**Background**
Home bakers want a mains-driven stand mixer in the 1930s style, with a glass mixing bowl, that does the work of a modern one. It stands on the kitchen worktop and is used several times a week for cream, cake batter and mashed potato. We plan to sell 60,000 a year.

**Goals**
- Mix at least 2.5 litres, and small amounts too, without constant scraping down. The beating tools should run within 3 mm of the bowl's floor without touching it.
- Offer off and three speeds, from about 200 rpm for folding to 500 rpm for whipping.
- Keep turning in stiff batter at the lowest speed, against 0.7 N·m in all, for ten minutes.
- Let the cook lift the bowl out past the beating tools, and take those tools off for washing.
- Let the cook take the working head off the stand and use it over a pan.
- Provide a drive for a juicer, to be sold later.

**Constraints**
- All movements must fit under wall cabinets hung 450 mm above the worktop.
- Mass with the bowl: 6.5 kg at most. It must stand steadily in every position.
- Whatever the cook lifts the head by must bear a pull of 80 N.
- Supply: 115 V, 60 Hz, from an earthed NEMA 5-15 outlet. The cord must be replaceable.
- UL 982 applies. Surfaces above or in the food must bear washing and steam.
- Factory cost: 60 dollars at most.

We are a household appliance maker with a press shop, moulding, die casting, machining, heat treatment, plating, painting and final assembly. Our regular suppliers cover iron and steel castings, forgings, wire goods, glass, ceramics, rubber, sintered parts, springs, motors, switches, cord sets and fasteners.

**Design reasoning**

## What the batter and the cook ask for

I size for two beaters at 0.4 N·m each, 0.8 N·m against the 0.7 asked. At a blade radius of 25 mm that is 0.4 / 0.025 = 16 N on one blade. At 200 rpm the 0.7 N·m takes only 15 W, so a 120 W motor has room for losses. If one beater jams, its spindle takes all that the motor gives: at least the 0.7 N·m it must keep turning against, and more because a series motor pulls hardest at standstill. How much more has to be measured. The handle is sized for 100 N.

## Getting all the food past the beaters

| Choice | Taken | Other | Why the other loses |
|---|---|---|---|
| Beating | two beaters, opposite ways | one beater on a planetary carrier | its full 0.7 N·m would twist the head in the cook's hand; ring gear and carrier add cost |
| Bowl | free turntable, turned by the food | driven turntable | needs a second drive through the base |
| Motor | lying | upright over the gears | about 100 mm of motor on a gear case 309 mm high swings to some 450 mm as the head tips, before it has a handle |
| Reduction | one worm between two wheels | two spur stages and a bevel | six gears to reach one spindle, where a worm and two wheels drive both |
| Base | iron | aluminium | the same shape has 0.38 of the mass |

A lever under the base carries the turntable's bearing on an 18 mm crank through 90 degrees. The bowl so moves 18 × √2 = 25 mm, from a more central place for small amounts to one where the beaters run near the wall.

The beaters stand 34 mm apart and sweep 50 mm each, so their paths overlap by 16 mm. Each has four blades. The spindles are set 45 degrees apart, so that a blade enters the middle of its neighbour's gap.

## One worm, two directions

The single-start worm drives two 24-tooth wheels from opposite sides, which gives 24:1 and opposite rotation in one stage. For 200 to 500 rpm the motor must run at 4,800 to 12,000 rpm, within what I expect of a series motor with three field taps.

The wheels are phenolic laminate, quiet against a hardened steel worm. Each is pinned to a 6 mm spindle in two bronze bushes. The jam's 0.7 N·m, its least, is 58 N at the wheel's 12.1 mm pitch radius. Acting 18 mm above the clip's 5 mm groove, it gives 58 × 18 / 12.3 = 85 MPa, about three times that at the sharp notch. Soft 304 yields at about 215, which leaves no margin, and its journal would wear in the bushes, so the spindle is hardened 420, which yields above 1,000.

The near spindle also drives a 27:22 spur pair up to a 5 mm square socket under the top cap. This is the juicer's drive.

## Beaters that come off in one piece

Both beater shafts hang by beads in a tie plate. A stem on the plate enters the nose and one thumb screw holds it. The plate's holes are 5.5 mm for 5 mm shafts, so that the spindles alone guide them. A blade's 16 N acts 91 mm below the guide: 16 × 91 / 12.3 = 118 MPa in the shaft, where 304 yields at about 215. A jam brings at least 0.7 / 0.025 = 28 N, so 207 MPa here and, from the loops' estimate below, 187 × 28 / 16 = 327 in them: it bends a beater for good. Before release the loops need heavier strip and the shafts harder steel, or each spindle a torque limit just above 0.4 N·m, then a test at the motor's full pull.

## Tipping, stopping and lifting off

The column turns on a 5 mm pin 101 mm above the worktop. Its tail swings in the base's socket against an M6 screw 28 mm below the pin. The beaters' lowest point is 156 mm in front, so one turn of the screw moves it 5.6 mm. The gap is set to about 2 mm and locked by a dome nut.

Tipped back 50 degrees, the beaters clear the bowl's rim by 19 mm; the bowl needs 14 mm to leave its dish. The middle of the motor then stands 15 mm behind the rear feet's centres. This is why the base is iron.

The head's shoe slides on a sloping tongue, so with the head down its own weight keeps it home. A leaf latch holds it as well. To remove the head, the cook tips it back, presses the leaf and draws the head off.

## Materials and processes at 60,000 a year

The cost aim favours tools that leave little machining, and catalogue parts where they exist.

| Pieces | Material | Process | What it asks of the shape |
|---|---|---|---|
| Base | grey iron | sand cast, milled, drilled, enamelled | 4.5 mm walls, 2 degrees of draft |
| Column | aluminium A356 | gravity die cast over a sand core | 4 mm wall, milled tongue |
| Motor housing, switch housing, gear case | aluminium A380 | die cast, bored or drilled, enamelled | even walls, draft, cored bosses |
| Top cap, speed lever | zinc | die cast, chromed | a parting line that hides |
| Handle, brush caps | phenolic | compression moulded | draft, no thin edges |
| Turntable | stainless 304 | drawn, pierced | wide radii |
| Shift lever, shoe, latch and its stop | steel strip, stainless for all but the lever | progressive die | one thickness each |
| Spindle | stainless 420 | cold extruded, broached, hardened, ground | all holes cut soft |
| Worm | steel C45 | turned, induction hardened, bore ground | reliefs |
| Worm wheels | phenolic laminate | turned, hobbed | room for the hob |
| Beater shafts, loops, guard | stainless 304 | headed; bent wire | welds at the crossings |
| Tie plate | nickel silver | blanked, drilled | one flat thickness |

Bought: bowl, motor with brushes, enclosed slide switch, bronze bushes, cord with plug, grommet, clips, pins and screws.

## Building the head from the nose back

1. Bushes, dowels and juicer shaft go into the gear case, then wheels and spindles. The pins enter through the open mouth.
2. Grease, gasket and switch housing close the gears in; switch and speed lever follow.
3. The motor is wound in, worm first, while a gauge holds the spindles 45 degrees apart. Baffle and fan follow.
4. The handle's rear screw is driven from inside the empty motor housing, and the drive slides in. The cord comes in through its rubber sleeve and nut, and is clamped, earthed and spliced in a pocket below, which the shoe covers.
5. Handle front screw, cap, plate, brushes and beaters finish the head. It goes on the column, and the column into the base.

## Check against the brief

| Target | Verdict |
|---|---|
| 2.5 litres | the bowl holds 3 litres; splashing at 2.5 to be tested |
| Within 3 mm of the floor | about 2 mm as drawn, adjustable; bowl and dish together may run out by 1 mm at most, to be measured |
| Small and full bowls without scraping | to be tested; 25 mm of shift |
| Three speeds, 200 to 500 rpm | three speeds met; rpm under load to be tested |
| 0.7 N·m for ten minutes | drive and shafts sized for 0.8; loops (an estimated 187 MPa, where 304 yields at 215) and beater shafts to be strengthened for a jam, or each spindle's torque limited, and the loops' welds worked out for fatigue; loops, speed and heating to be tested |
| Bowl out past the beaters | met: 19 mm against 14 |
| Beaters off for washing | met: one thumb screw |
| Head usable off the stand | met as drawn; a cut-out, if testing asks for one, must keep it so |
| Juicer drive | met: 5 mm square socket |
| Under 450 mm | met: 355 mm at rest, about 380 at the top of the swing, about 440 as the head is drawn off |
| 6.5 kg | estimated 5.7 kg; to be weighed |
| Steady in every position | to be tested, head back above all |
| 80 N on the handle | handle met: about 5 MPa at 100 N, where moulded phenolic breaks at some 50; latch and shoe to be tested |
| 115 V, earthed, replaceable cord | met as drawn: 115 V motor, three-pin plug, earth leads to motor and switch housings, cord held by nut and clamp, its live and neutral joined by twist-on connectors; earth path to gear case and stand to be measured |
| UL 982 | to be tested; two open points below |
| Surfaces bear washing and steam | to be tested; beaters, plate and spindles are stainless or nickel silver; the lower bushes' oil-soaked flanges sit unsealed above the food, and need food-grade oil and a seal; blackened or zinc-plated steel would rust over the bowl, so the grip collars on the spindles, the shoe, the latch's stop and the outer screws of head and latch are stainless steel too, at some extra cost, the stop from hard-rolled strip because it backs the leaf against the thumb |
| 60 dollars | not costed; served by the free turntable, single worm stage, cast shapes and bought parts |

Weak spots that I accept, must watch or must mend:
- The cord would bend sharply at its nut where it leaves the head, so a rubber sleeve snaps over the nut's rim and guards the next 18 mm. UL 982 testing may ask for a longer one.
- No switch stops the beaters when the head is up. The rating plate, beside the speed lever, is printed with "Switch off before tipping the head", but that only warns, and the hazard stays open. UL 982 testing may ask for a cut-out too, which isn't in the model yet; the standard's demand must be settled first. A cut-out must not restart the beaters as the head comes down, and must still let the head run over a pan.
- A straight pull high on the handle wedges the shoe. The head comes off with a hand round the barrel. Cooks will try the handle first, so the shoe and tongue must be made longer or slide with less friction.
- The tipped head reaches about 95 mm behind the base, so the mixer must be drawn away from the wall.
- The hand meets the base when it turns the stop screw's key.
- The clearance that lets the beater shafts find the spindles is about as large as the brazed frame's expected error, so the frame needs a good fixture.
- The spindle's blind socket can't be seen after hardening. First pieces must be cut open to check that it is clean.

design.py (build123d, millimetres) builds the pieces and their assembly, and ends with product, the parts list, where each made piece names the folder of its shop programs. Its other words: bodies: what moves as one, the first standing still; joins: how the copies of a body hold; joints: a tree, each at 0 in the pose drawn; after: joints that move first; holds_by: the pair that keeps a setting, or hand, or load; lifts_off: kept on by its weight, or free to be pulled out; flexible: thin and springy; stops: copies that meet at the end of a range; loops: pins that close a linkage; couples: gears, screws, belts and cables; cables: drawn only; order: each copy with the way it comes from, and how far; show: about six seconds of the product at work; comes_out: pulls right out; along: threaded on before the wire is fixed; limbs: a latch, tab or flap that bends as part of its piece; carries: the load of its use; yearly: how many are made in a year; spec: the ratings, loads, sizes and flows of such a product. Part 1 of 3:

FILE: design.py
"""Household stand mixer: a tilting motor head with twin beaters over a glass bowl on a turntable."""
import functools
from math import atan, atan2, cos, degrees, pi, radians, sin, sqrt, tan

from build123d import *


# Clearance holes, and grooves (diameter, width) for DIN 6799 clips
M25_HOLE, M3_HOLE, M4_HOLE, RIVET_HOLE = 2.7, 3.2, 4.5, 2.1
PIVOT_CLIP, SPINDLE_CLIP = (4, 0.75), (5, 0.75)
LOCK_T, TAG_T = 1.2, 0.3  # DIN 7980 washers and solder tags
KNURL_PITCH, KNURL_HELIX, KNURL_DEPTH = 1.6, 30, 0.3  # DIN 82 RGE 1.6

# Base; the origin is on the floor under the column's pivot
RIM_Z, DECK_Z, PAD_Z, BASE_WALL, BASE_DRAFT = 5, 22, 19, 4.5, 2
BASE_HALF = [(-238, 0, 150), (-214, -91, 15), (-184, -82, 35), (-88, -28, 70), (-15, -42, 200), (72, -79, 10.5), (86, -64, 10.5), (43, 0, 48)]  # x, y, corner radius
PAD_AT, LOBE_R, PAD_R = (-147, -35), 53, 47
FEET = [(x, side * y) for x, y in ((-202, 75), (71, 65)) for side in (-1, 1)]
FOOT_D, FOOT_STEM, FOOT_HOLE = 20, 9, 8
SOCKET_TOP, SOCKET_STEP, SOCKET_R, SOCKET_BORE_R = 94, 59, 29, 25
PIVOT_Z, PIVOT_D, EAR_W, EAR_Y = 101, 5, 19, 30.5
STOP_Z, STOP_FACE, STOP_SEAT_D, STOP_BOSS, STOP_L = 73, 28.3, 14, 22, 14

# Bowl shift
LEVER_T, LEVER_W, LEVER_R, LEVER_Z, LEVER_ANGLE, LEVER_SWING = 2, 15, 2, 10.5, -115, 90
LEVER_EYE_W, LEVER_EYE, LEVER_TIP_R, LEVER_SEAT_R = 19, 10.2, 5, 29
LEVER_PATH = [(-30, 1), (19, 1), (28, -8), (66, -8), (66, 7)]  # middle of the strip
CRANK, CRANK_ANGLE, SHANK_D, SLOT_W, SHOULDER_D, SHOULDER_L, RELIEF_D, RELIEF_L = 18, 225, 12, 12.4, 6, 2.7, 3, 1.2
TABLE_Z, TABLE_T, TABLE_PIN_D, TABLE_PIN_L, TABLE_HEAD = 30.5, 1.5, 6, 20.5, 2  # pin
TABLE_TAIL_D, TABLE_RIVET = 5, (8, 1.2)  # the pin's tail, and the diameter and height that it is upset to
TABLE_LINE = [(0, 0.75), (11, 0.75), (16, 3.25), (36, 3.25), (47, 11.75), (75, 11.75), (87, 18.2), (102, 34.2)]  # well for the rivet and inner seat for a small bowl
TABLE_R, TABLE_H = 94.5, 26.5
BOWL_Z, BOWL_H, BOWL_R, BOWL_WALL = TABLE_Z + 12.5, 118, 116.5, 5

# Head; its origin is on the motor's axis at the joint of the gear case, x to the rear
HEAD_AT, HEAD_TILT, TILT_BACK = (-128, 0, 268.5), 4.5, 50
NOSE_R, BARREL_R, SEAM_X, BARREL_END, WALL, GASKET_T, TAPER = 40.5, 41.8, 20, 130, 2.7, 0.5, 1
NOSE_BORE_R, DOWELS, DOWEL_D, DOWEL_L = 37.4, (-110, 110), 4, 10
SLOT_WIDTH, SLOT_PITCH, INLET, OUTLET = 3, 5.5, (48, 26, 6), (129.5, 22, 5)  # air slots: x, length, count
BRUSH_X, BRUSH_CAP_D, BRUSH_SEAT, BRUSH_THREAD = 108, 14, 34.6, 6  # M10 x 1 thread of the brush holders
PLATE_X, PLATE_L, PLATE_ARC, PLATE_T, PLATE_R, PLATE_HOLES = 61, 75, 35, 0.5, 6, 68
CORD_D, CORD_Z, CORD_END, CORD_BOSS_R = 7.8, -47, 105, 7.5
CORD_BORE, CORD_THREAD, CORD_SEAT, CORD_NUT_L, CORD_NUT_BORE, GRIP_SQUEEZE = 9.5, 12, 12, 6, 9, 0.5  # for SJ 18/3 cord, 7.6 to 8.5 across
POCKET_X, POCKET_W, POCKET_Z, WINDOW_X, WINDOW_ANGLE, WINDOW_RECESS_D = (36, 70.2), 22, -43, 55, 6, 13  # wiring pocket under the shoe
GROMMET_HOLE, GROMMET_BORE, GROMMET_T, GROMMET_D, GROMMET_FLANGE = 8, 5, 1.5, 12, 1.8  # stock grommet 8 x 5 for a 1.5 wall
CLAMP_X, CLAMP_Y, CLAMP_Z, CLAMP_W, CLAMP_T, CLAMP_BOSS_D, BOND_AT = 65, 7.7, -49.3, 7, 3.5, 6.5, (57, 7, -45.5)  # cord clamp and earth screw
WEDGE_AT, WEDGE_SLOPE, WEDGE_W = (72, 0, -63.5), 20, 27
SHOE_T, SHOE_R, SHOE_L, SHOE_W, SHOE_H, SHOE_LIP, SHOE_END, SHOE_HOLE = 1.5, 1, 55, 29, 9.6, 9.7, -3, 3.4
SHOE_SCREW_X, SHOE_SCREW_Y, TAB_SCREW_Y, TAB_SCREW_Z, TAB_H, TAB_NOTCH = -45.5, 6.5, 8, 7.8, 13.5, (17.5, 9.1)
TONGUE_L, TONGUE_PLAY, TONGUE_END, TONGUE_LEAD, TONGUE_TAPER, RUN_OUT_R = 41, 0.15, 7, 1.2, (8, 3), 7
TONGUE_TOP, TONGUE_UNDER = -SHOE_T - TONGUE_PLAY, SHOE_T - SHOE_H + TONGUE_PLAY
LATCH_T, LATCH_R, LATCH_W, LATCH_SCREWS, LATCH_ROOT, LATCH_CATCH, LATCH_PRESS = 0.8, 3.2, 14, (-7, -14), -20, -SHOE_L - 0.8, 4
LATCH_PATH = [(-1, -0.4), (-59, -0.4), (-65, -3.6)]  # ends in the ramp that the shoe's lips ride over
BACKING_T, BACKING_R, BACKING_W, BACKING_END = 2, 8, 14, -50
HANDLE_W, HANDLE_FOOT_Z, HANDLE_TOE_Z, HANDLE_SCREW_X, HANDLE_SEAT_X, HANDLE_HEEL_Z, HANDLE_SCREW_Z = 16, 43, 54, -5.5, 130.5, 9, 14.5
HANDLE_SINK, INSERT_D, INSERT_L, INSERT_DEPTH = 2.5, 5.5, 8.5, 7.6  # screws and insert
CAP_X, CAP_Z, CAP_D, CAP_H, CAP_LIP, CAP_BORE = -26, 44, 24.5, 11, 1.2, 21.6
CAP_SEAT_R, CAP_SEAT_H, CAP_LEAD, CAP_GROOVE, CAP_GROOVE_Z = (CAP_BORE - 0.1) / 2, 8, 0.4, (20, 1.3), 4  # groove for an O-ring 20 x 1

# Column: x, z and radius of its sections, from the pivot
BALL_R, COLUMN_WALL, TAIL_R, TAIL_BORE_R, TAIL_W, TAIL_L = 23.8, 4, 20.5, 13.5, 22, 36.3
COLUMN_ROWS = [(0, 8, 0, 20.3), (2, 30, 3, 20), (2, 47, -6, 19.2), (-3, 64, -27, 17.6), (-16, 79.5, -50, 15.3), (-35, 90, -64, 13)]  # x, z, lean, radius
NECK_R = 10.5  # its last section, under the cord's boss

# Worm drive
MODULE, TEETH, WHEEL_FACE, HELIX, BACKLASH, WHEEL_HUB_D, WHEEL_HUB_Z, WHEEL_PIN_Z = 1, 24, 7, 5.8, 0.15, 12, -10.5, -7
WHEEL_R = MODULE * TEETH / cos(radians(HELIX)) / 2
LEAD, TIMING = 2 * pi * WHEEL_R / TEETH, 90 / TEETH
WORM_D, WORM_ROOT, WORM_TIP, WORM_L, WORM_HUB, WORM_END, WORM_BORE, WORM_SCREW = 11.8, 7.4, -26, 20, 25, 44, 16, 36
SPINDLE_X, SPINDLE_Y, SPINDLE_D, BOSS_Z, BUSH_D, BUSH_FLANGE, LOWER_BUSH_L, UPPER_BUSH_L, END_FLOAT = -16, 17, 5.97, -42.5, 10, 2, 10, 16, 0.4
SPINDLE_Z, BUSH_TOP = BOSS_Z - BUSH_FLANGE - END_FLOAT, BOSS_Z - BUSH_FLANGE + LOWER_BUSH_L + UPPER_BUSH_L  # the bushes butt
WORM_GAP = LEAD / 2 - 2 * tan(radians(20)) * (SPINDLE_Y - WHEEL_R - WORM_ROOT / 2)
SLEEVE_D, SLEEVE_L, GUIDE_L, SQUARE, SQUARE_L, SOCKET_L, FUNNEL_D, COLLAR_D, COLLAR_L = 10.5, 37, 14, 3.4, 6.5, 5.4, 8.4, 17, 16

# Attachment drive under the top cap
SPUR_MODULE, PINION_TEETH, GEAR_TEETH, SPUR_Z, SPUR_FACE, SPUR_BACKLASH, PINION_HUB_D, PINION_HUB_L, PINION_CHAMFER = 0.8, 27, 22, 7, 4.5, 0.05, 10, 5, 1
OUTLET_D, OUTLET_NECK_D, OUTLET_TOP, OUTLET_SQUARE, OUTLET_SOCKET_L, OUTLET_CLIP = 9.97, 13, 49.5, 5, 7, (9.6, 1.1)  # groove for a DIN 471 ring
OUTLET_BUSH_Z, OUTLET_BUSH_D, OUTLET_BUSH_L = 30, 16, 16  # ISO 2795 bush
PINION_TOP, OUTLET_BUSH_TOP = SPUR_Z + SPUR_FACE + PINION_HUB_L, OUTLET_BUSH_Z + OUTLET_BUSH_L
PINION_PIN_Z = PINION_TOP - PINION_HUB_L / 2
THRUST_D, THRUST_T, COUNTERBORE_D = 16, 1.2, 17.6  # DIN 988 support washer; the DIN 471 ring needs 17 clear
OUTLET_CLIP_Z, COUNTERBORE_Z = OUTLET_BUSH_TOP + THRUST_T, OUTLET_BUSH_TOP - 1

# Beater unit
TIE_Z, TIE_T, TIE_W, STEM_X, STEM_D, STEM_TOP, STEM_SEAT, THUMB_Z, THUMB_SINK = -89, 2, 16.5, -14, 5, -32, -44, -36.5, 1.2
SHAFT_D, TIE_HOLE, LOOP_Z, LOOP_W, LOOP_H, LOOP_R, STRIP_W, STRIP_T, LOOP_PIN = 5, 5.5, -124, 50, 95, 20, 6, 1.5, 3
BEAD_D, BEAD_H = 7, 1.2  # the shaft hangs in the tie plate by this upset bead
STEM_COLLAR, STEM_HUB = (8.5, 8.5), (10, 8)  # diameter, length
GUARD_PATH = [(0, STEM_TOP), (0, -105), (-35, -112), (-35, -195)]
GUARD_RADII = [12, 25]

# Switch and motor; z runs back along the motor's axis, angles from the top toward the rating plate
PARTITION, SPIGOT_END, MOTOR_Z, HUB_D, HUB_SEAT, BOLT_R = 3.5, 29.5, 30, 21, 15.4, 32
PILOT_D, PILOT_L, SEAT_L, SEAT_LEAD, FELT_BORE, FELT_T = 16, 3.4, 7, 0.6, 5.8, 4  # one H7 bore takes the felt and the motor's pilot
NOSE_BOLTS, MOTOR_BOLTS, EARTH_ANGLE, EARTH_Z = (50, -50, 180), (-25, 155), 130, 22
SWITCH_ANGLE, SWITCH_R, SWITCH_Z, SWITCH_STEP, SWITCH_HOLES, SWITCH_FLANGE, KNOB_D, SPEEDS = -117, 19, 12.5, 6, 40, 0.8, 4, 3
SWITCH_TRAVEL, SWITCH_TABS = SPEEDS * SWITCH_STEP, [(SWITCH_R + 9, y, SWITCH_Z - 3.5) for y in (7.5, 2.5, -2.5, -7.5)]
SPEED_MARKS = [degrees(atan((k * SWITCH_STEP - SWITCH_TRAVEL / 2) / SWITCH_R)) for k in range(SPEEDS + 1)]  # from the middle of the lever's swing
OFF_ANGLE, SPEED_SWING = 52, 2 * SPEED_MARKS[-1]
SCALE_ANGLE = OFF_ANGLE - SPEED_SWING / 2
ROTOR_Z, ROTOR_T, ROTOR_R, ROTOR_FLOAT, BLADE_T, BLADE_W, BLADE_RIVETS = 15.5, 2.5, 27, 0.3, 1.6, 8, (17.5, 23.5)
MOTOR_D, MOTOR_F, MOTOR_NOSE, MOTOR_STACK, MOTOR_L, MOTOR_SHAFT, MOTOR_E, COMMUTATOR_R = 54, 46, 24, 30, 86, 6, 28, 8
BAFFLE_D, BAFFLE_EYE, BAFFLE_T, BAFFLE_BOLT_R = 70, 38, 0.8, 28.5
FAN_Z, FAN_D, FAN_T, FAN_BLADES, FAN_BLADE_H, FAN_HUB_D, FAN_HUB, SHAFT_FLAT = 122.6, 48, 1.4, 11, 5, 10, (-3, 3.5), 2

# Frames
HEAD = Location(HEAD_AT, (0, HEAD_TILT, 0))
AXIAL = Location(Plane(origin=(0, 0, 0), x_dir=(0, 0, 1), z_dir=(1, 0, 0)))  # within the head
SLOPE = Location(WEDGE_AT, (0, WEDGE_SLOPE, 0))  # within the head
TONGUE = Pos(0, 0, -PIVOT_Z) * HEAD * SLOPE  # within the column
WINDOW = Rot(180 - WINDOW_ANGLE, 0, 0) * Pos(SEAM_X, 0, BARREL_R - WALL + GROMMET_T) * Rot(0, TAPER, 0) * Pos(WINDOW_X - SEAM_X, 0, 0)  # within the head, square to its bore, z outward
ROTOR = Pos(0, 0, ROTOR_Z) * Rot(0, 0, OFF_ANGLE)  # within AXIAL
SWITCH = Rot(0, 0, SWITCH_ANGLE)  # within AXIAL
SIDES = [Pos(SEAM_X, side * BARREL_R, 0) * Rot(0, 0, -side * TAPER) * Rot(-side * 90, 0, 0) for side in (-1, 1)]  # on the barrel's flanks, z outward
PLATE_SCREWS = [PLATE_X - SEAM_X + side * PLATE_HOLES / 2 for side in (-1, 1)]
UP = (Align.CENTER, Align.CENTER, Align.MIN)
DOWN = (Align.CENTER, Align.CENTER, Align.MAX)


def polar(radius, angle, z=0):
    return radius * cos(radians(angle)), radius * sin(radians(angle)), z


def outline(corners):
    """A face from corners (x, y) or (x, y, radius)."""
    with BuildSketch() as face:
        Polygon(*[c[:2] for c in corners], align=None)
        for corner in (c for c in corners if len(c) > 2):
            fillet(face.vertices().sort_by_distance((*corner[:2], 0))[0], corner[2])
    flat = face.face()
    return flat if flat.normal_at().Z > 0 else -flat


def turned(corners):
    """A solid of revolution about z from corners (r, z) or (r, z, radius)."""
    with BuildPart() as solid:
        with BuildSketch(Plane.XZ):
            add(outline(corners))
        revolve(axis=Axis.Z)
    return solid.part


def band(path, thickness, radius):
    """The section of a bent strip along its middle line; radius is the inside one."""
    with BuildSketch() as section:
        with BuildLine():
            FilletPolyline(*path, radius=radius + thickness / 2)
        trace(line_width=thickness)
    return section.sketch


def ring(bore, outside, length, edge=0):
    with BuildPart() as part:
        Cylinder(outside / 2, length, align=UP)
        if edge:
            chamfer(part.edges().filter_by(GeomType.CIRCLE), edge)
        Hole(bore / 2)
    return part.part


def groove(d, width, z):
    """Cuts a groove round the pin that is being built."""
    add(Pos(0, 0, z) * ring(d, 2 * d, width), mode=Mode.SUBTRACT)


def knurl(d, length):
    """Cuts a diamond knurl, from z = 0 up, in the part that is being built."""
    count = round(pi * d * cos(radians(KNURL_HELIX)) / KNURL_PITCH)
    twist = degrees(2 * length * tan(radians(KNURL_HELIX)) / d)
    vee = outline([(d / 2 - KNURL_DEPTH, 0), (d / 2 + 0.1, -0.6), (d / 2 + 0.1, 0.6)])
    for hand in (-1, 1):
        with PolarLocations(0, count, start_angle=hand):
            add(Solid.extrude_linear_with_rotation(vee, (0, 0, 0), (0, 0, length), hand * twist), mode=Mode.SUBTRACT)


def hole(place, d, depth, **more):
    """A drilled hole that enters at a place and runs along its -z."""
    return dict(at=tuple(place.position), along=tuple(-Plane(place).z_dir), d=d, depth=depth, **more)


def drill(holes):
    """Cuts holes, with their points, threads and countersinks, from the part that is being built."""
    for h in holes:
        r = h.get("ream", h["d"]) / 2
        mouth = h.get("tap", 2 * r) / 2
        wall = [(mouth, -h["tap_depth"]), (r, -h["tap_depth"])] if "tap" in h else []
        sink = h.get("countersink", 0) / 2
        top = [(sink, 1), (sink, 0), (mouth, mouth - sink)] if sink else [(mouth, 1)]
        cutter = turned([(0, 1), *top, *wall, (r, -h["depth"]), (0, -h["depth"] - 0.6 * r)])
        add(Plane(origin=h["at"], z_dir=-Vector(h["along"])) * cutter, mode=Mode.SUBTRACT)


BASE_HOLES = [
    *[hole(Pos(*foot, RIM_Z) * Rot(180, 0, 0), FOOT_HOLE, FOOT_STEM + 1) for foot in FEET],
    hole(Pos(*PAD_AT, PAD_Z), 3.3, 10, tap=4, tap_depth=8.5),
    *[hole(Pos(0, side * EAR_Y, PIVOT_Z) * Rot(-side * 90, 0, 0), PIVOT_D + 0.1, 9) for side in (-1, 1)],
    hole(Pos(STOP_FACE, 0, STOP_Z) * Rot(0, 90, 0), 5, 12, tap=6, tap_depth=10)]
LATCH_HOLES = [hole(TONGUE * Pos(x, 0, TONGUE_UNDER) * Rot(180, 0, 0), 2.5, 9, tap=3, tap_depth=8) for x in LATCH_SCREWS]
SHOE_SCREWS = [*[SLOPE * Pos(SHOE_SCREW_X, y, 0) * Rot(180, 0, 0) for y in (-SHOE_SCREW_Y, SHOE_SCREW_Y)],
               *[SLOPE * Pos(0, y, TAB_SCREW_Z) * Rot(0, 90, 0) for y in (-TAB_SCREW_Y, TAB_SCREW_Y)]]
CORD_MOUTH = Pos(CORD_END, 0, CORD_Z) * Rot(0, 90, 0)
HANDLE_REAR = Pos(HANDLE_SEAT_X, 0, HANDLE_SCREW_Z) * Rot(0, -90, 0)
CLAMP_SCREWS = [Pos(CLAMP_X, side * CLAMP_Y, CLAMP_Z) * Rot(180, 0, 0) for side in (-1, 1)]
BOND = Pos(BOND_AT) * Rot(0, 180, 0)
SWITCH_SCREWS = [SWITCH * Pos(SWITCH_R, side * SWITCH_HOLES / 2, SWITCH_Z) for side in (-1, 1)]
HOUSING_HOLES = [
    *[hole(Pos(BRUSH_X, side * BARREL_R, 0) * Rot(-side * 90, 0, 0), BRUSH_CAP_D + 1, 7) for side in (-1, 1)],
    *[hole(side * Pos(PLATE_SCREWS[0], 0, 0), M25_HOLE, 5) for side in SIDES],
    hole(SIDES[0] * Pos(PLATE_SCREWS[1], 0, 0), 2.05, 6, tap=2.5, tap_depth=5),
    *[hole(place, 2.5, 12, tap=3, tap_depth=11) for place in SHOE_SCREWS],
    hole(HANDLE_REAR * Rot(180, 0, 0), M4_HOLE, 6),
    *[hole(place, 2.5, 13, tap=3, tap_depth=9) for place in CLAMP_SCREWS],
    hole(BOND, 3.3, 11, tap=4, tap_depth=9.5),
    hole(WINDOW, GROMMET_HOLE, GROMMET_T + 1),
    hole(CORD_MOUTH, CORD_BORE, CORD_END - POCKET_X[1] + 0.3),
    hole(CORD_MOUTH, CORD_THREAD - 1, CORD_SEAT, tap=CORD_THREAD, pitch=1, tap_depth=8)]
SWITCH_HOUSING_HOLES = [
    *[hole(Pos(polar(BOLT_R, a, MOTOR_Z)), 3.3, 12, tap=4, tap_depth=9.5) for a in MOTOR_BOLTS],
    hole(Pos(polar(BOLT_R, EARTH_ANGLE, EARTH_Z)), 3.3, 12, tap=4, tap_depth=9.5),
    *[hole(place, 2.5, 7.7, tap=3, tap_depth=6.8) for place in SWITCH_SCREWS],
    *[hole(AXIAL.inverse() * side * Pos(PLATE_SCREWS[0], 0, -WALL), 2.05, 8, tap=2.5, tap_depth=7.2) for side in SIDES]]
GEAR_CASE_HOLES = [
    *[hole(AXIAL * Pos(polar(BOLT_R, a)), 3.3, 9.6, tap=4, tap_depth=8.4) for a in NOSE_BOLTS],
    hole(Pos(HANDLE_SCREW_X, 0, HANDLE_FOOT_Z), 3.3, 9.8, tap=4, tap_depth=8.6),
    hole(Pos(-29, 0, THUMB_Z) * Rot(0, -90, 0), 2.5, 16, tap=3, tap_depth=14.5)]
STEM_HOLE = hole(Pos(STEM_X, 0, STEM_SEAT) * Rot(180, 0, 0), STEM_D + 0.1, STEM_TOP - STEM_SEAT + 0.5)
DOWEL_HOLES = [hole(AXIAL * Pos(polar(BOLT_R, a)), DOWEL_D - 0.01, DOWEL_L - PARTITION + 1.5) for a in DOWELS]
GUARD_HOLE = hole(Pos(-STEM_D / 2, 0, THUMB_Z) * Rot(0, -90, 0), 3.3, THUMB_SINK - 0.1)  # takes the thumb screw's tip
PINION_HOLES = [hole(Pos(PINION_HUB_D / 2, 0, PINION_PIN_Z) * Rot(0, 90, 0), 2, PINION_HUB_D + 1)]
WHEEL_HOLES = [hole(Rot(0, 0, -TIMING) * Pos(WHEEL_HUB_D / 2, 0, WHEEL_PIN_Z) * Rot(0, 90, 0), 2, WHEEL_HUB_D + 1)]
SPINDLE_HOLES = [*[hole(Pos(SPINDLE_D / 2, 0, z - SPINDLE_Z) * Rot(0, 90, 0), 2, SPINDLE_D + 1) for z in (WHEEL_PIN_Z, PINION_PIN_Z)],
                 hole(Pos(0, SLEEVE_D / 2, 5 - SLEEVE_L) * Rot(-90, 0, 0), 1.5, 0.2),  # timing spot, in line with a flat of the socket
                 hole(Pos(0, 0, GUIDE_L - SLEEVE_L) * Rot(180, 0, 0), SQUARE + 0.3, SOCKET_L + 2.5)]
WORM_HOLES = [hole(Pos(WORM_D / 2, 0, WORM_SCREW) * Rot(0, 90, 0), 2.5, 6, tap=3, tap_depth=4.5)]


# The stand

def base_plan():
    return outline(BASE_HALF + [(x, -y, r) for x, y, r in BASE_HALF[-2:0:-1]])

@functools.cache
def base_body():
    with BuildPart() as body:
        with BuildSketch(Plane.XY.offset(RIM_Z)):
            add(base_plan())
        extrude(amount=DECK_Z - RIM_Z, taper=BASE_DRAFT)
        fillet(body.faces().sort_by(Axis.Z)[-1].edges(), 9)
        lobe = Pos(*PAD_AT) * turned([(0, RIM_Z), (LOBE_R, RIM_Z), (LOBE_R - 0.5, PAD_Z + 0.5, 5), (0, PAD_Z + 0.5)])
        socket = turned([(0, 10), (32.6, 10), (31, SOCKET_STEP - 1, 1), (SOCKET_R + 0.7, SOCKET_STEP + 1, 1), (SOCKET_R, SOCKET_TOP, 2), (0, SOCKET_TOP)])
        for feature, blend in ((lobe, 5), (socket, 15)):
            before = body.part
            add(feature)
            fillet([e for e in new_edges(before, feature, combined=body.part) if e.center().Z > RIM_Z + 0.1], blend)
        with BuildPart() as ears:
            with BuildSketch(Plane.XZ):
                add(outline([(-EAR_W / 2 - 1.3, 45), (EAR_W / 2 + 1.3, 45), (EAR_W / 2, PIVOT_Z + EAR_W / 2, 9.4), (-EAR_W / 2, PIVOT_Z + EAR_W / 2, 9.4)]))
            extrude(amount=EAR_Y + 2, both=True)
            add(turned([(0, 40), (EAR_Y + 1.1, 40), (EAR_Y - 0.4, PIVOT_Z + EAR_W), (0, PIVOT_Z + EAR_W)]), mode=Mode.INTERSECT)
            fillet([e for f in ears.faces().filter_by(GeomType.CONE) for e in f.edges() if e.center().Z > 46], 1.5)
    return body.part


@functools.cache
def base_hollow(stock=0):
    """The underside and the socket's bore."""
    with BuildPart() as hollow:
        with BuildSketch(Plane.XY.offset(RIM_Z - 1)):
            add(base_plan())
            offset(amount=-BASE_WALL)
        extrude(amount=DECK_Z - BASE_WALL - RIM_Z + 1, taper=BASE_DRAFT)
        fillet(hollow.faces().sort_by(Axis.Z)[-1].edges(), 4)
        with Locations((*PAD_AT, 0)):
            roof = PAD_Z - BASE_WALL
            add(turned([(0, roof), (LOBE_R - 3, roof), (LOBE_R + 14, DECK_Z), (0, DECK_Z)]), mode=Mode.SUBTRACT)
            add(turned([(0, RIM_Z - 1), (LOBE_R - BASE_WALL, RIM_Z - 1), (LOBE_R - BASE_WALL - 0.5, roof, 3), (0, roof)]))
            seat = LEVER_Z + LEVER_T - stock
            add(turned([(0, seat), (LEVER_SEAT_R - 2 * stock, seat), (LEVER_SEAT_R + 2 * (PAD_Z - seat - stock), PAD_Z), (0, PAD_Z)]), mode=Mode.SUBTRACT)  # backs the shift lever
        with Locations(*FEET):
            add(turned([(0, RIM_Z), (8, RIM_Z), (8.6, DECK_Z), (0, DECK_Z)]), mode=Mode.SUBTRACT)
        add(turned([(0, 10), (SOCKET_BORE_R + 2, 10), (SOCKET_BORE_R, SOCKET_TOP), (SOCKET_BORE_R - 0.5, PIVOT_Z + EAR_W), (0, PIVOT_Z + EAR_W)]))
        with BuildSketch(Plane.YZ.offset(STOP_BOSS)):
            with Locations((0, STOP_Z)):
                Circle(6)
        extrude(amount=6, taper=-20, mode=Mode.SUBTRACT)  # boss of the stop screw
    return hollow.part


def make_base():
    with BuildPart() as base:
        add(base_body())
        add(base_hollow(), mode=Mode.SUBTRACT)
        with Locations((*PAD_AT, PAD_Z)):
            Cylinder(PAD_R, 5, align=UP, mode=Mode.SUBTRACT)
        with BuildSketch(Plane.XY.offset(PAD_Z)):
            SlotArc(CenterArc(PAD_AT, CRANK, LEVER_ANGLE + CRANK_ANGLE, LEVER_SWING, mode=Mode.PRIVATE), SLOT_W)
        extrude(amount=LEVER_Z - PAD_Z, mode=Mode.SUBTRACT)
        with Locations(Pos(STOP_FACE, 0, STOP_Z) * Rot(0, 90, 0)):
            Cylinder(STOP_SEAT_D / 2, 3, align=UP, mode=Mode.SUBTRACT)
        drill(BASE_HOLES)
    return base.part


def make_foot():
    with BuildPart() as foot:
        stem = FOOT_HOLE / 2 + 0.4
        add(turned([(0, 0), (FOOT_D / 2, 0, 1.5), (FOOT_D / 2, RIM_Z), (stem, RIM_Z), (stem, RIM_Z + FOOT_STEM, 1.5), (0, RIM_Z + FOOT_STEM)]))
        add(turned([(0, 0), (2.2, 0), (1.8, FOOT_STEM, 1), (0, FOOT_STEM)]), mode=Mode.SUBTRACT)
    return foot.part


def tongue_section(x, z, half_width, half_height):
    corners = [(0, half_height), (half_width - 1.8, half_height - 0.4), (half_width, half_height - 2.2)]
    corners += [(y, -h) for y, h in corners[::-1]]
    return TONGUE * Plane.YZ.offset(x).location * Pos(0, z) * outline(corners + [(-y, h) for y, h in corners[-2:0:-1]])


def column_sections(inset):
    return [Pos(x, 0, z) * Rot(0, lean, 0) * Face(Wire.make_circle(r - inset)) for x, z, lean, r in COLUMN_ROWS]


def column_end(x, z, radius):
    return TONGUE * Pos(x, 0, z) * Rot(0, -90, 0) * Face(Wire.make_circle(radius))


@functools.cache
def column_body():
    middle = (TONGUE_TOP + TONGUE_UNDER) / 2
    with BuildPart() as body:
        loft([*column_sections(0), column_end(TONGUE_END, 0, NECK_R)])
        with BuildPart() as ball:
            Sphere(BALL_R)
            add(turned([(0, -20), (30, -10), (30, 30), (0, 30)]), mode=Mode.INTERSECT)
        with BuildPart() as tail:
            add(turned([(0, -TAIL_L - 3), (TAIL_R, -TAIL_L + 1), (TAIL_R, 0), (0, 0)]))
            Box(TAIL_R + 1, TAIL_W, 2 * TAIL_L + 10, align=(Align.MIN, Align.CENTER, Align.CENTER), mode=Mode.INTERSECT)
        loft([tongue_section(SHOE_END, middle, SHOE_W / 2, 4), tongue_section(10, middle, SHOE_W / 2, 4), tongue_section(36, -3, 10, 2.5)], ruled=True)
        half, (run, less) = SHOE_W / 2 - SHOE_T - 0.4, TONGUE_TAPER
        loft([tongue_section(x, middle, y, 4.4) for x, y in ((-TONGUE_L, half - less), (run - TONGUE_L, half), (SHOE_END, half))], ruled=True)
    return body.part


@functools.cache
def column_hollow():
    """The cored passage through the column."""
    with BuildPart() as hollow:
        loft([*column_sections(COLUMN_WALL), column_end(TONGUE_END, 3.5, 4)])
        extrude(column_end(TONGUE_END, 3.5, 4), amount=8)
        add(turned([(0, -TAIL_L - 5), (TAIL_BORE_R, -TAIL_L - 5), (TAIL_BORE_R, -12, 5), (BALL_R - 5, 0, 12), (15, 13), (0, 13)]))
    return hollow.part


def make_column():
    with BuildPart() as column:
        add(column_body())
        add(column_hollow(), mode=Mode.SUBTRACT)
        with BuildSketch(Plane(TONGUE * Plane.XZ.location)):
            for z in (TONGUE_TOP + RUN_OUT_R, TONGUE_UNDER - RUN_OUT_R):
                SlotCenterPoint((-TONGUE_L / 2, z), (0, z), 2 * RUN_OUT_R)
            with Locations((-TONGUE_L, TONGUE_TOP), (-TONGUE_L, TONGUE_UNDER)):
                RegularPolygon(TONGUE_LEAD, 4)
        extrude(amount=SHOE_W, both=True, mode=Mode.SUBTRACT)  # the tongue's two sliding faces and its lead-in
        Cylinder(PIVOT_D / 2 + 0.015, 3 * BALL_R, rotation=(90, 0, 0), mode=Mode.SUBTRACT)
        drill(LATCH_HOLES)
    return column.part


PIN_GROOVE = 2 * EAR_Y + 0.9
PIVOT_PIN = [(0, -PIN_GROOVE - 2.5), (PIVOT_D / 2 - 0.5, -PIN_GROOVE - 2.5), (PIVOT_D / 2 - 0.01, -PIN_GROOVE - 2), (PIVOT_D / 2 - 0.01, 0), (3.6, 0), (3.6, 0.8), (2.8, 1.4), (1.5, 1.7), (0, 1.8)]


def make_pivot_pin():
    with BuildPart() as pin:
        add(turned(PIVOT_PIN))
        groove(*PIVOT_CLIP, -PIN_GROOVE - PIVOT_CLIP[1])
    return pin.part


NUT_D, NUT_KNURL, NUT_DOME_D, NUT_H, NUT_CROWN = 13, 3, 11.5, 11.5, 5
NUT_HOLE = hole(Rot(180, 0, 0), 5, 9.2, tap=6, tap_depth=7.7)


def make_dome_nut():
    with BuildPart() as nut:
        add(turned([(0, 0), (NUT_D / 2, 0), (NUT_D / 2, NUT_KNURL), (NUT_DOME_D / 2, NUT_KNURL), (NUT_DOME_D / 2, NUT_H, NUT_CROWN), (0, NUT_H)]))
        knurl(NUT_D, NUT_KNURL)
        drill([NUT_HOLE])
    return nut.part


def lever_plan():
    with BuildSketch() as plan:
        SlotCenterPoint(polar(CRANK / 2, CRANK_ANGLE)[:2], (0, 0), LEVER_EYE_W)
        Rectangle(100, LEVER_W, align=(Align.MIN, Align.CENTER))
        Circle(SHOULDER_D / 2 + 0.1, mode=Mode.SUBTRACT)
        with Locations(polar(CRANK, CRANK_ANGLE)):
            Circle(LEVER_EYE / 2, mode=Mode.SUBTRACT)
    return plan.sketch


def make_shift_lever():
    with BuildPart() as lever:
        with BuildSketch(Plane.XZ):
            add(band(LEVER_PATH, LEVER_T, LEVER_R))
        extrude(amount=30, both=True)
        extrude(lever_plan(), amount=20, both=True, mode=Mode.INTERSECT)
        fillet(lever.faces().sort_by(Axis.Z)[-1].edges().filter_by(Axis.X), LEVER_TIP_R)
    return lever.part


LEVER_SCREW = [(0, -6), (1.6, -6), (2, -5.6), (2, 0), (SHOULDER_D / 2, 0), (SHOULDER_D / 2, SHOULDER_L), (6, SHOULDER_L), (6, SHOULDER_L + 2.4), (5.4, SHOULDER_L + 3), (0, SHOULDER_L + 3)]


def make_lever_screw():
    with BuildPart() as screw:
        add(turned(LEVER_SCREW))
        groove(RELIEF_D, RELIEF_L, -RELIEF_L)
        with Locations((0, 0, SHOULDER_L + 3)):
            Box(14, 1.2, 1.5, align=DOWN, mode=Mode.SUBTRACT)
    return screw.part


BEARING_Z = PAD_Z + 0.1  # flange and lever hold the pad between them with running play
BEARING_SEAT = LEVER_Z + LEVER_T - BEARING_Z
BEARING_H = TABLE_Z - TABLE_HEAD - BEARING_Z
BEARING = [(4.3, BEARING_SEAT - 7.5), (5, BEARING_SEAT - 6.8), (5, BEARING_SEAT), (SHANK_D / 2, BEARING_SEAT), (SHANK_D / 2, 0), (12, 0), (12, 3), (7, 5), (7, BEARING_H)]
BEARING_THREAD_END = BEARING_SEAT - 1.5  # the plain rest centres the bearing in the lever's eye


def make_turntable_bearing():
    with BuildPart() as bearing:
        add(turned([(0, BEARING[0][1]), *BEARING, (0, BEARING_H)]))
        Hole((TABLE_PIN_D + 0.1) / 2)
    return bearing.part


def turntable_dish():
    with BuildPart() as dish:
        with BuildSketch(Plane.XZ):
            add(band(TABLE_LINE, TABLE_T, 6))
        revolve(axis=Axis.Z)
    return dish.part


def make_turntable():
    with BuildPart() as table:
        add(turntable_dish())
        Cylinder(TABLE_R, 2 * TABLE_H, mode=Mode.INTERSECT)
        Hole(TABLE_TAIL_D / 2 + 0.05)
    return table.part


TABLE_PIN = [(0, -TABLE_PIN_L), (TABLE_PIN_D / 2 - 0.8, -TABLE_PIN_L), (TABLE_PIN_D / 2, 0.8 - TABLE_PIN_L), (TABLE_PIN_D / 2, 0), (6, 0), (6, TABLE_HEAD), (TABLE_TAIL_D / 2, TABLE_HEAD)]


def make_turntable_pin():
    (d, height), top = TABLE_RIVET, TABLE_HEAD + TABLE_T
    return turned([*TABLE_PIN, (TABLE_TAIL_D / 2, top), (d / 2, top), (d / 2, top + height), (0, top + height)])


def make_bowl():
    lip, foot = BOWL_H - 9, 92.5
    outside = [(0, 0), (foot, 0, 32), (BOWL_R - 7.5, lip, 2), (BOWL_R + 0.5, lip + 1, 3.5), (BOWL_R - 0.5, BOWL_H, 4.3)]
    return turned([*outside, (BOWL_R - 6.5 - BOWL_WALL, BOWL_H, 4), (foot + 0.8 - BOWL_WALL, BOWL_WALL + 1, 27), (0, BOWL_WALL + 1)])


# The head's castings and what shows on them

def housing_foot():
    """The wedge that the shoe is screwed to, and the cord's boss."""
    with BuildPart() as foot:
        with BuildSketch(Plane(SLOPE * Plane.XZ.location)):
            add(outline([(-70, 0), (0, 0, 1.5), (0, 32), (-70, 32)]))
        extrude(amount=WEDGE_W, both=True)
        with BuildSketch(Plane.YZ.offset(SEAM_X)):
            add(outline([(-WEDGE_W / 2, -66), (WEDGE_W / 2, -66), (WEDGE_W / 2 + 1, -30), (-WEDGE_W / 2 - 1, -30)]))
        extrude(amount=70, mode=Mode.INTERSECT)
        with BuildSketch(Plane.YZ.offset(CORD_END)):
            with Locations((0, CORD_Z)):
                Circle(CORD_BOSS_R)
                Rectangle(2 * CORD_BOSS_R, 10, align=(Align.CENTER, Align.MIN))
        extrude(amount=-33, taper=-0.7)
    return foot.part


@functools.cache
def housing_body():
    fall = tan(radians(TAPER))
    barrel = AXIAL * turned([(0, SEAM_X), (BARREL_R, SEAM_X), (BARREL_R - fall * (BARREL_END - SEAM_X), BARREL_END - 1, 21), (0, BARREL_END)]).rotate(Axis.Z, 90)
    with BuildPart() as tail:
        with BuildSketch(Plane.XZ):
            add(outline([(100, 36), (139, 34, 21), (145.5, 0, 60), (148, -34.5, 7.5), (100, -35.7)]))
        extrude(amount=30, both=True)
        with BuildSketch(Plane.YZ.offset(95)):
            add(outline([(-21, -40), (21, -40), (13.5, 40), (-13.5, 40)]))
        extrude(amount=60, taper=1.5, mode=Mode.INTERSECT)
        fillet([e for f in tail.faces() if abs(f.normal_at().Y) > 0.9 for e in f.edges() if e.center().X > 101], 4.5)
    with BuildPart() as body:
        add(barrel)
        add(tail.part)
        fillet(new_edges(barrel, tail.part, combined=body.part), 7)
        before, foot = body.part, housing_foot()
        add(foot)
        fillet([e for e in new_edges(before, foot, combined=body.part) if SEAM_X + 1 < e.center().X < CORD_END - 1], 1.5)
        with BuildSketch(Plane.XZ):  # the handle's seat
            add(outline([(HANDLE_SEAT_X, HANDLE_HEEL_Z), (150, HANDLE_HEEL_Z - 0.6), (150, 40), (HANDLE_SEAT_X - 9, 40), (HANDLE_SEAT_X, 22)]))
        seat = extrude(amount=HANDLE_W, both=True, mode=Mode.PRIVATE)
        with BuildSketch(Plane.YZ.offset(120)):
            Rectangle(HANDLE_W + 0.1, 100)
        add(seat & extrude(amount=30, taper=-1, mode=Mode.PRIVATE), mode=Mode.SUBTRACT)
    return body.part


@functools.cache
def housing_room():
    """."""
    mouth, end = BARREL_R - WALL, BARREL_END - 3
    with BuildPart() as room:
        with BuildSketch(Plane.YZ.offset(143)):
            add(outline([(-15.5, -31.5, 3), (15.5, -31.5, 3), (12.5, 5, 3), (-12.5, 5, 3)]))
        extrude(amount=-30, taper=-1.5)
        fillet(room.faces().sort_by(Axis.X)[-1].edges(), 1.5)
        add(AXIAL * turned([(0, SEAM_X), (mouth, SEAM_X), (mouth - tan(radians(TAPER)) * (end - SEAM_X), end, 17), (0, end)]))
    return room.part


def housing_vents():
    with BuildPart() as vents:
        with BuildSketch(Plane.YZ.offset(142)):
            with Locations((-8.5, -16), (8.5, -16)):
                add(outline([(-4.5, 0, 1), (4.5, 0, 1), (0, 12, 1)]))
        extrude(amount=8, taper=-3)
    return vents.part


def air_slots(place, x, length, count):
    """Inlets in the far flank, outlets under the tail."""
    with BuildPart() as slots:
        with BuildSketch(Plane(place)):
            with Locations((x, 0)), GridLocations(0, SLOT_PITCH, 1, count):
                SlotOverall(length, SLOT_WIDTH - 0.6)
        extrude(amount=11, taper=-2.5)
    return slots.part


def housing_slots():
    return [air_slots(Pos(0, 33, 0) * Rot(-90, 0, 0), *INLET), air_slots(Pos(0, 0, -28.5) * Rot(180, 0, 0), *OUTLET)]


def wiring_pocket():
    """Holds the cord's clamp, the earth screw and the splices."""
    with BuildPart() as pocket:
        with BuildSketch(Plane.XY.offset(POCKET_Z)):
            with Locations((sum(POCKET_X) / 2, 0)):
                RectangleRounded(POCKET_X[1] - POCKET_X[0], POCKET_W, 1.5)
        extrude(amount=-23, taper=-1)
        for side in (-1, 1):  # bosses of the clamp
            with BuildSketch(Plane.XY.offset(CLAMP_Z)):
                SlotCenterPoint((CLAMP_X, side * POCKET_W / 2), (CLAMP_X, side * CLAMP_Y), CLAMP_BOSS_D)
            extrude(amount=POCKET_Z - CLAMP_Z, taper=-2, mode=Mode.SUBTRACT)
        with BuildSketch(Plane.XY.offset(BOND_AT[2])):
            with Locations((BOND_AT[0] + 2, BOND_AT[1] + 2)):
                RectangleRounded(12, 12, 3.5)
        extrude(amount=POCKET_Z - BOND_AT[2], taper=-2, mode=Mode.SUBTRACT)
        with BuildSketch(Plane.XY.offset(POCKET_Z)):
            with Locations((WINDOW.position.X, WINDOW.position.Y)):
                Circle(WINDOW_RECESS_D / 2)
        extrude(amount=5, taper=3)
        split(bisect_by=Plane(WINDOW), keep=Keep.TOP)
        fillet(pocket.faces().sort_by(Axis.Z)[-1].edges(), 0.5)
    return pocket.part


def make_motor_housing():
    with BuildPart() as housing:
        add(housing_body())
        for cut in (housing_room(), housing_vents(), wiring_pocket(), *housing_slots()):
            add(cut, mode=Mode.SUBTRACT)
        drill(HOUSING_HOLES)
    return housing.part


SWITCH_BORE_R = BARREL_R - WALL - 2.6


def speed_scale():
    """The sunk border and the ticks that the pointer is read by."""
    with BuildPart() as marks:
        with BuildSketch(Plane.YZ.rotated((0, 0, SCALE_ANGLE)).offset(30)):
            with Locations((0, 8.5)):
                SlotOverall(45, 7)
                SlotOverall(43.6, 5.6, mode=Mode.SUBTRACT)
                with Locations(*[(NOSE_R * sin(radians(a)), 0) for a in SPEED_MARKS]):
                    Rectangle(0.8, 3)
        extrude(amount=15)
        add(turned([(0, GASKET_T), (NOSE_R - 0.3, GASKET_T), (BARREL_R - 0.3, SEAM_X), (0, SEAM_X)]), mode=Mode.SUBTRACT)
    return marks.part


def lever_slot():
    ends = [(OFF_ANGLE, 1), (OFF_ANGLE - SPEED_SWING, -1)]
    (a, b), (c, d) = [[(Rot(0, 0, angle) * Pos(r, side * BLADE_W / 2)).position for r in (30, 52)] for angle, side in ends]
    with BuildPart() as slot:
        with BuildSketch(Plane.XY.offset(ROTOR_Z + ROTOR_T - 0.4)):
            add(outline([(p.X, p.Y) for p in (a, b, d, c)]))
        extrude(amount=13, taper=-1)
    return slot.part

@functools.cache
def switch_housing_casting(stock=0):
    spigot, face, seat = BARREL_R - WALL - 0.15, MOTOR_Z + stock, PILOT_D / 2
    bore = [(seat - stock, face), (seat - 1.5 * stock, face - SEAT_L)] if stock else [(seat + SEAT_LEAD, face), (seat, face - SEAT_LEAD), (seat, face - SEAT_L)]
    ears = [(degrees(atan2(p.position.Y, p.position.X)), SWITCH_Z, sqrt(SWITCH_R**2 + SWITCH_HOLES**2 / 4)) for p in SWITCH_SCREWS]
    with BuildPart() as housing:
        add(turned([(6.5, GASKET_T), (NOSE_R, GASKET_T), (BARREL_R, SEAM_X), (spigot, SEAM_X), (spigot - 0.2, SPIGOT_END), (SWITCH_BORE_R + 0.4, SPIGOT_END), (SWITCH_BORE_R - 0.4, PARTITION, 1),
                    (12.5, PARTITION, 1), (12, HUB_SEAT), (HUB_D / 2, HUB_SEAT), (HUB_D / 2 - 0.2, SPIGOT_END), (HUB_D / 2 - 0.2, face), *bore, (6.8, face - SEAT_L)]))
        shell = housing.part
        for angle, top, radius in [*[(a, face, BOLT_R) for a in MOTOR_BOLTS], (EARTH_ANGLE, EARTH_Z, BOLT_R), *ears, *[(a, SPIGOT_END, 37) for a in (-90, 90)]]:
            with BuildSketch(Plane.XY.offset(top).rotated((0, 0, angle))):
                add(outline([(radius - 3.7, -3.7, 3), (38, -3.7), (38, 3.7), (radius - 3.7, 3.7, 3)]))
            extrude(amount=GASKET_T + 1 - top, taper=-1)
        fillet([e for e in new_edges(shell, combined=housing.part) if PARTITION - 0.1 < e.center().Z < SPIGOT_END - 1 and shell.distance_to(e.center()) < 0.01], 0.8)
        add(lever_slot(), mode=Mode.SUBTRACT)
        with Locations(*[polar(BOLT_R, a) for a in NOSE_BOLTS]):
            Cylinder(M4_HOLE / 2, 2 * PARTITION + 1, mode=Mode.SUBTRACT)
        add(speed_scale(), mode=Mode.SUBTRACT)
    return housing.part


def make_switch_housing():
    with BuildPart() as housing:
        add(switch_housing_casting())
        with Locations(*[polar(BOLT_R, a) for a in DOWELS]):
            Cylinder(DOWEL_D / 2 + 0.01, 2 * PARTITION + 1, mode=Mode.SUBTRACT)
        drill(SWITCH_HOUSING_HOLES)
    return housing.part


@functools.cache
def gear_case_body(stock=0):
    with BuildPart() as dome:
        with Locations((-2, 0, 0)):
            Sphere(NOSE_R, rotation=(0, -90, 0))
    with BuildPart() as bosses:
        with Locations((CAP_X, 0, 0)):
            add(turned([(0, 0), (CAP_D / 2 + 0.3, 0), (CAP_D / 2 - 0.4, CAP_Z), (0, CAP_Z)]))
        with Locations((SPINDLE_X, -SPINDLE_Y, 0), (SPINDLE_X, SPINDLE_Y, 0)):
            add(turned([(0, BOSS_Z - stock), (7.2, BOSS_Z - stock), (7.9, 0), (0, 0)]))
    with BuildPart() as body:
        add(dome.part)
        add(bosses.part)
        fillet(new_edges(dome.part, bosses.part, combined=body.part), 2.5)
        with Locations((CAP_X, 0, CAP_Z)):
            add(turned([(0, 0), (CAP_SEAT_R + 1.3 * stock, 0), (CAP_SEAT_R + stock, CAP_SEAT_H), (0, CAP_SEAT_H)]))
        with BuildSketch(Plane.XY.offset(HANDLE_FOOT_Z)):
            with Locations((HANDLE_SCREW_X, 0)):
                Circle(5)
        extrude(amount=-6, taper=-3)
        with BuildSketch(Plane.XY.offset(STEM_SEAT)):
            with Locations((STEM_X, 0)):
                Circle(5.2)
        extrude(amount=12, taper=-2)
        with BuildSketch(Plane.YZ.offset(-29)):  # boss of the thumb screw
            add(outline([(-3.2, THUMB_Z - 3.5, 3), (3.2, THUMB_Z - 3.5, 3), (3.6, -24), (-3.6, -24)]))
        extrude(amount=13)
        split(bisect_by=Plane.YZ, keep=Keep.BOTTOM)
    return body.part


@functools.cache
def gear_case_room():
    """."""
    with BuildPart() as room:
        with Locations((-0.8, 0, 0)):
            Sphere(NOSE_BORE_R, rotation=(0, -90, 0))
        split(bisect_by=Plane.YZ, keep=Keep.BOTTOM)
        for angle, inner in [(0, BOLT_R - 1), *[(a, BOLT_R - 4) for a in NOSE_BOLTS + DOWELS]]:  # ribs for the screws and dowels
            with BuildSketch(Plane(AXIAL * Rot(0, 0, angle))):
                add(outline([(inner, -4, 3.5), (45, -4), (45, 4), (inner, 4, 3.5)]))
            extrude(amount=-35, taper=-1, mode=Mode.SUBTRACT)
        with BuildSketch(Plane(Pos(SPINDLE_X, 0, BUSH_TOP - 1) * Rot(0, TAPER, 0))):  # bosses of the spindles
            with GridLocations(0, 2 * SPINDLE_Y, 1, 2):
                add(outline([(7, -7, 6.9), (7, 7, 6.9), (-25, 8), (-25, -8)]))
        extrude(amount=-20, mode=Mode.SUBTRACT)
    return room.part


def outlet_bore(stock=0):
    """The stepped seat of the attachment shaft's bush, the counterbore in which washer and circlip turn, and the two notches that keep an attachment from turning."""
    seat, floor, top = OUTLET_BUSH_D / 2 - stock, OUTLET_BUSH_Z + stock, CAP_Z + CAP_SEAT_H
    lead, wide = 0.4, COUNTERBORE_D / 2
    with BuildPart() as bore:
        add(turned([(0, 12), (6.7, 12), (7.1, floor), (seat - stock, floor), (seat, COUNTERBORE_Z - lead - stock), (OUTLET_BUSH_D / 2 + lead, COUNTERBORE_Z),
                    (wide - stock, COUNTERBORE_Z + stock), (wide - stock / 2, top), (0, top)]))
        with Locations((0, 0, top)):
            Box(4, CAP_D, 1.5, align=DOWN)
    return Pos(CAP_X, 0, 0) * bore.part


def make_gear_case():
    with BuildPart() as case:
        add(gear_case_body())
        add(gear_case_room(), mode=Mode.SUBTRACT)
        add(outlet_bore(), mode=Mode.SUBTRACT)
        with Locations((SPINDLE_X, -SPINDLE_Y, BUSH_TOP), (SPINDLE_X, SPINDLE_Y, BUSH_TOP)):
            Cylinder(BUSH_D / 2, 30, align=DOWN, mode=Mode.SUBTRACT)  # H7 seats for ISO 2795 bushes
        add(Pos(CAP_X, 0, CAP_Z + CAP_GROOVE_Z) * ring(CAP_GROOVE[0], CAP_D, CAP_GROOVE[1]), mode=Mode.SUBTRACT)
        drill([STEM_HOLE, *DOWEL_HOLES, *GEAR_CASE_HOLES])
    return case.part


def make_gasket():
    with BuildPart() as gasket:
        with BuildSketch():
            Circle(NOSE_R)
            Circle(NOSE_BORE_R, mode=Mode.SUBTRACT)
            for angle in NOSE_BOLTS + DOWELS:
                with Locations(Rot(0, 0, angle)):
                    add(outline([(BOLT_R - 5.5, -5.5, 5), (39, -5.5), (39, 5.5), (BOLT_R - 5.5, 5.5, 5)]))
            with Locations(*[polar(BOLT_R, a) for a in NOSE_BOLTS + DOWELS]):
                Circle(M4_HOLE / 2, mode=Mode.SUBTRACT)
        extrude(amount=GASKET_T)
    return gasket.part


def make_top_cap(stock=0):
    r, bore = CAP_D / 2, CAP_BORE / 2 - stock
    mouth = [(bore, 0)] if stock else [(bore, CAP_LEAD), (bore + CAP_LEAD, 0)]
    return turned([*mouth, (r - 0.1, 0), (r + 0.1, CAP_H - CAP_LIP), (r + 0.6, CAP_H - CAP_LIP), (r + 0.6, CAP_H, 0.6), (0, CAP_H), (0, CAP_H - 1.5), (9.5, CAP_H - 1.5), (9.8, CAP_H - 2.5), (bore - stock / 2, CAP_H - 2.5)])


def handle_pin():
    """The front screw's counterbored hole."""
    seat = HANDLE_TOE_Z - HANDLE_SINK
    return Pos(HANDLE_SCREW_X, 0, 0) * turned([(0, HANDLE_FOOT_Z), (M4_HOLE / 2, HANDLE_FOOT_Z), (M4_HOLE / 2 + 0.1, seat), (4, seat), (5, 130), (0, 130)])


def make_handle():
    with BuildPart() as handle:
        with BuildSketch(Plane.XZ):
            add(outline([(-13, HANDLE_FOOT_Z), (10, HANDLE_FOOT_Z, 13), (29, 75, 34), (82, 68, 130), (122, 69, 25), (125.5, 33.5), (HANDLE_SEAT_X, 23), (HANDLE_SEAT_X, HANDLE_HEEL_Z),
                         (142, HANDLE_HEEL_Z), (126.5, 80.5, 45), (72, 97, 85), (22, 78.5, 55), (6, HANDLE_TOE_Z, 10), (-13, HANDLE_TOE_Z)]))
        extrude(amount=HANDLE_W / 2, taper=1)
        fillet(handle.faces().sort_by(Axis.Y)[0].edges(), 2)
        mirror(about=Plane.XZ)
        add(handle_pin(), mode=Mode.SUBTRACT)
        with Locations(HANDLE_REAR):
            Cylinder(INSERT_D / 2, INSERT_L, align=DOWN, mode=Mode.SUBTRACT)  # room of the insert
    return handle.part


def make_rating_plate():
    with BuildPart() as plate:
        with BuildSketch():
            RectangleRounded(PLATE_L, 2 * BARREL_R * sin(PLATE_ARC / 2 / BARREL_R), PLATE_R)
            with GridLocations(PLATE_HOLES, 0, 2, 1):
                Circle(M25_HOLE / 2, mode=Mode.SUBTRACT)
        extrude(amount=6, both=True)
        with Locations(Pos(0, 0, -BARREL_R) * Rot(0, 90, 0) * Pos(0, 0, -PLATE_L)):
            add(ring(2 * BARREL_R, 2 * (BARREL_R + PLATE_T), 2 * PLATE_L), mode=Mode.INTERSECT)
    return plate.part


BRUSH_CAP_H = 9.4
BRUSH_CAP = [(4.3, -BRUSH_THREAD), (5, 0.7 - BRUSH_THREAD), (5, -1.6), (4.3, -1.6), (4.3, 0)]


def make_brush_cap(stock=0):
    r = BRUSH_CAP_D / 2
    shank = [(5 + stock, -BRUSH_THREAD), (5 + 1.5 * stock, 0)] if stock else BRUSH_CAP
    with BuildPart() as cap:
        add(turned([(0, -BRUSH_THREAD), *shank, (r, 0), (r - 0.15, BRUSH_CAP_H - 2.2, 1.5), (3, BRUSH_CAP_H, 8), (0, BRUSH_CAP_H)]))
        with Locations((0, 0, BRUSH_CAP_H)):
            Box(1.2, 2 * BRUSH_CAP_D, 2, align=DOWN, mode=Mode.SUBTRACT)
    return cap.part


CORD_NUT_HEAD = (12.6, 6)  # diameter, length
CORD_NECK, CORD_RIM = (10.4, 8.5), (11.4, 10.3)  # diameter and end of the neck and the rim that the cord's sleeve snaps over
CORD_SLEEVE_BORE, CORD_SLEEVE_END = 8.6, 28
CORD_NUT = [*[(CORD_THREAD / 2 - r, z) for r, z in ((0.7, -CORD_NUT_L), (0, 0.7 - CORD_NUT_L), (0, -1.6), (0.7, -1.6), (0.7, 0))],
            *[(CORD_NUT_HEAD[0] / 2 - r, z) for r, z in ((0, 0), (0, CORD_NUT_HEAD[1] - 0.4), (0.4, CORD_NUT_HEAD[1]))],
            *[(d / 2, z) for d, z in ((CORD_NECK[0], CORD_NUT_HEAD[1]), CORD_NECK, (CORD_RIM[0], CORD_NECK[1]), (CORD_RIM[0], CORD_RIM[1] - 1), (CORD_NECK[0], CORD_RIM[1]))]]
CORD_NUT_MOUTH = hole(Pos(0, 0, CORD_NUT[-1][1]), CORD_NUT_BORE, 3, countersink=9.8)


def make_cord_nut():
    with BuildPart() as nut:
        add(turned([(0, CORD_NUT[0][1]), *CORD_NUT, (0, CORD_NUT[-1][1])]))
        knurl(*CORD_NUT_HEAD)
        Hole(CORD_NUT_BORE / 2)
        drill([CORD_NUT_MOUTH])
    return nut.part


def make_cord_sleeve():
    """Snaps over the nut's rim and keeps the cord from bending sharply there."""
    (neck, lip), (rim, end), (head, start), bore = CORD_NECK, CORD_RIM, CORD_NUT_HEAD, CORD_SLEEVE_BORE / 2
    return turned([(neck / 2, start), (head / 2, start), (6.8, end + 0.7), (5.5, CORD_SLEEVE_END, 0.5), (bore, CORD_SLEEVE_END, 0.5),
                   (bore, end), (rim / 2, end), (rim / 2, lip), (neck / 2, lip)])


def make_cord_grip():
    """A short grommet that is slipped on the cord, and that the nut squeezes onto its sheath.."""
    top, head, tail = GRIP_SQUEEZE - CORD_NUT_L, (CORD_THREAD - 1) / 2, CORD_BORE / 2
    nose = -CORD_SEAT - 0.6 * (head - tail)
    return turned([(CORD_D / 2, top), (head, top), (head, -CORD_SEAT), (tail, nose), (CORD_D / 2, nose)])
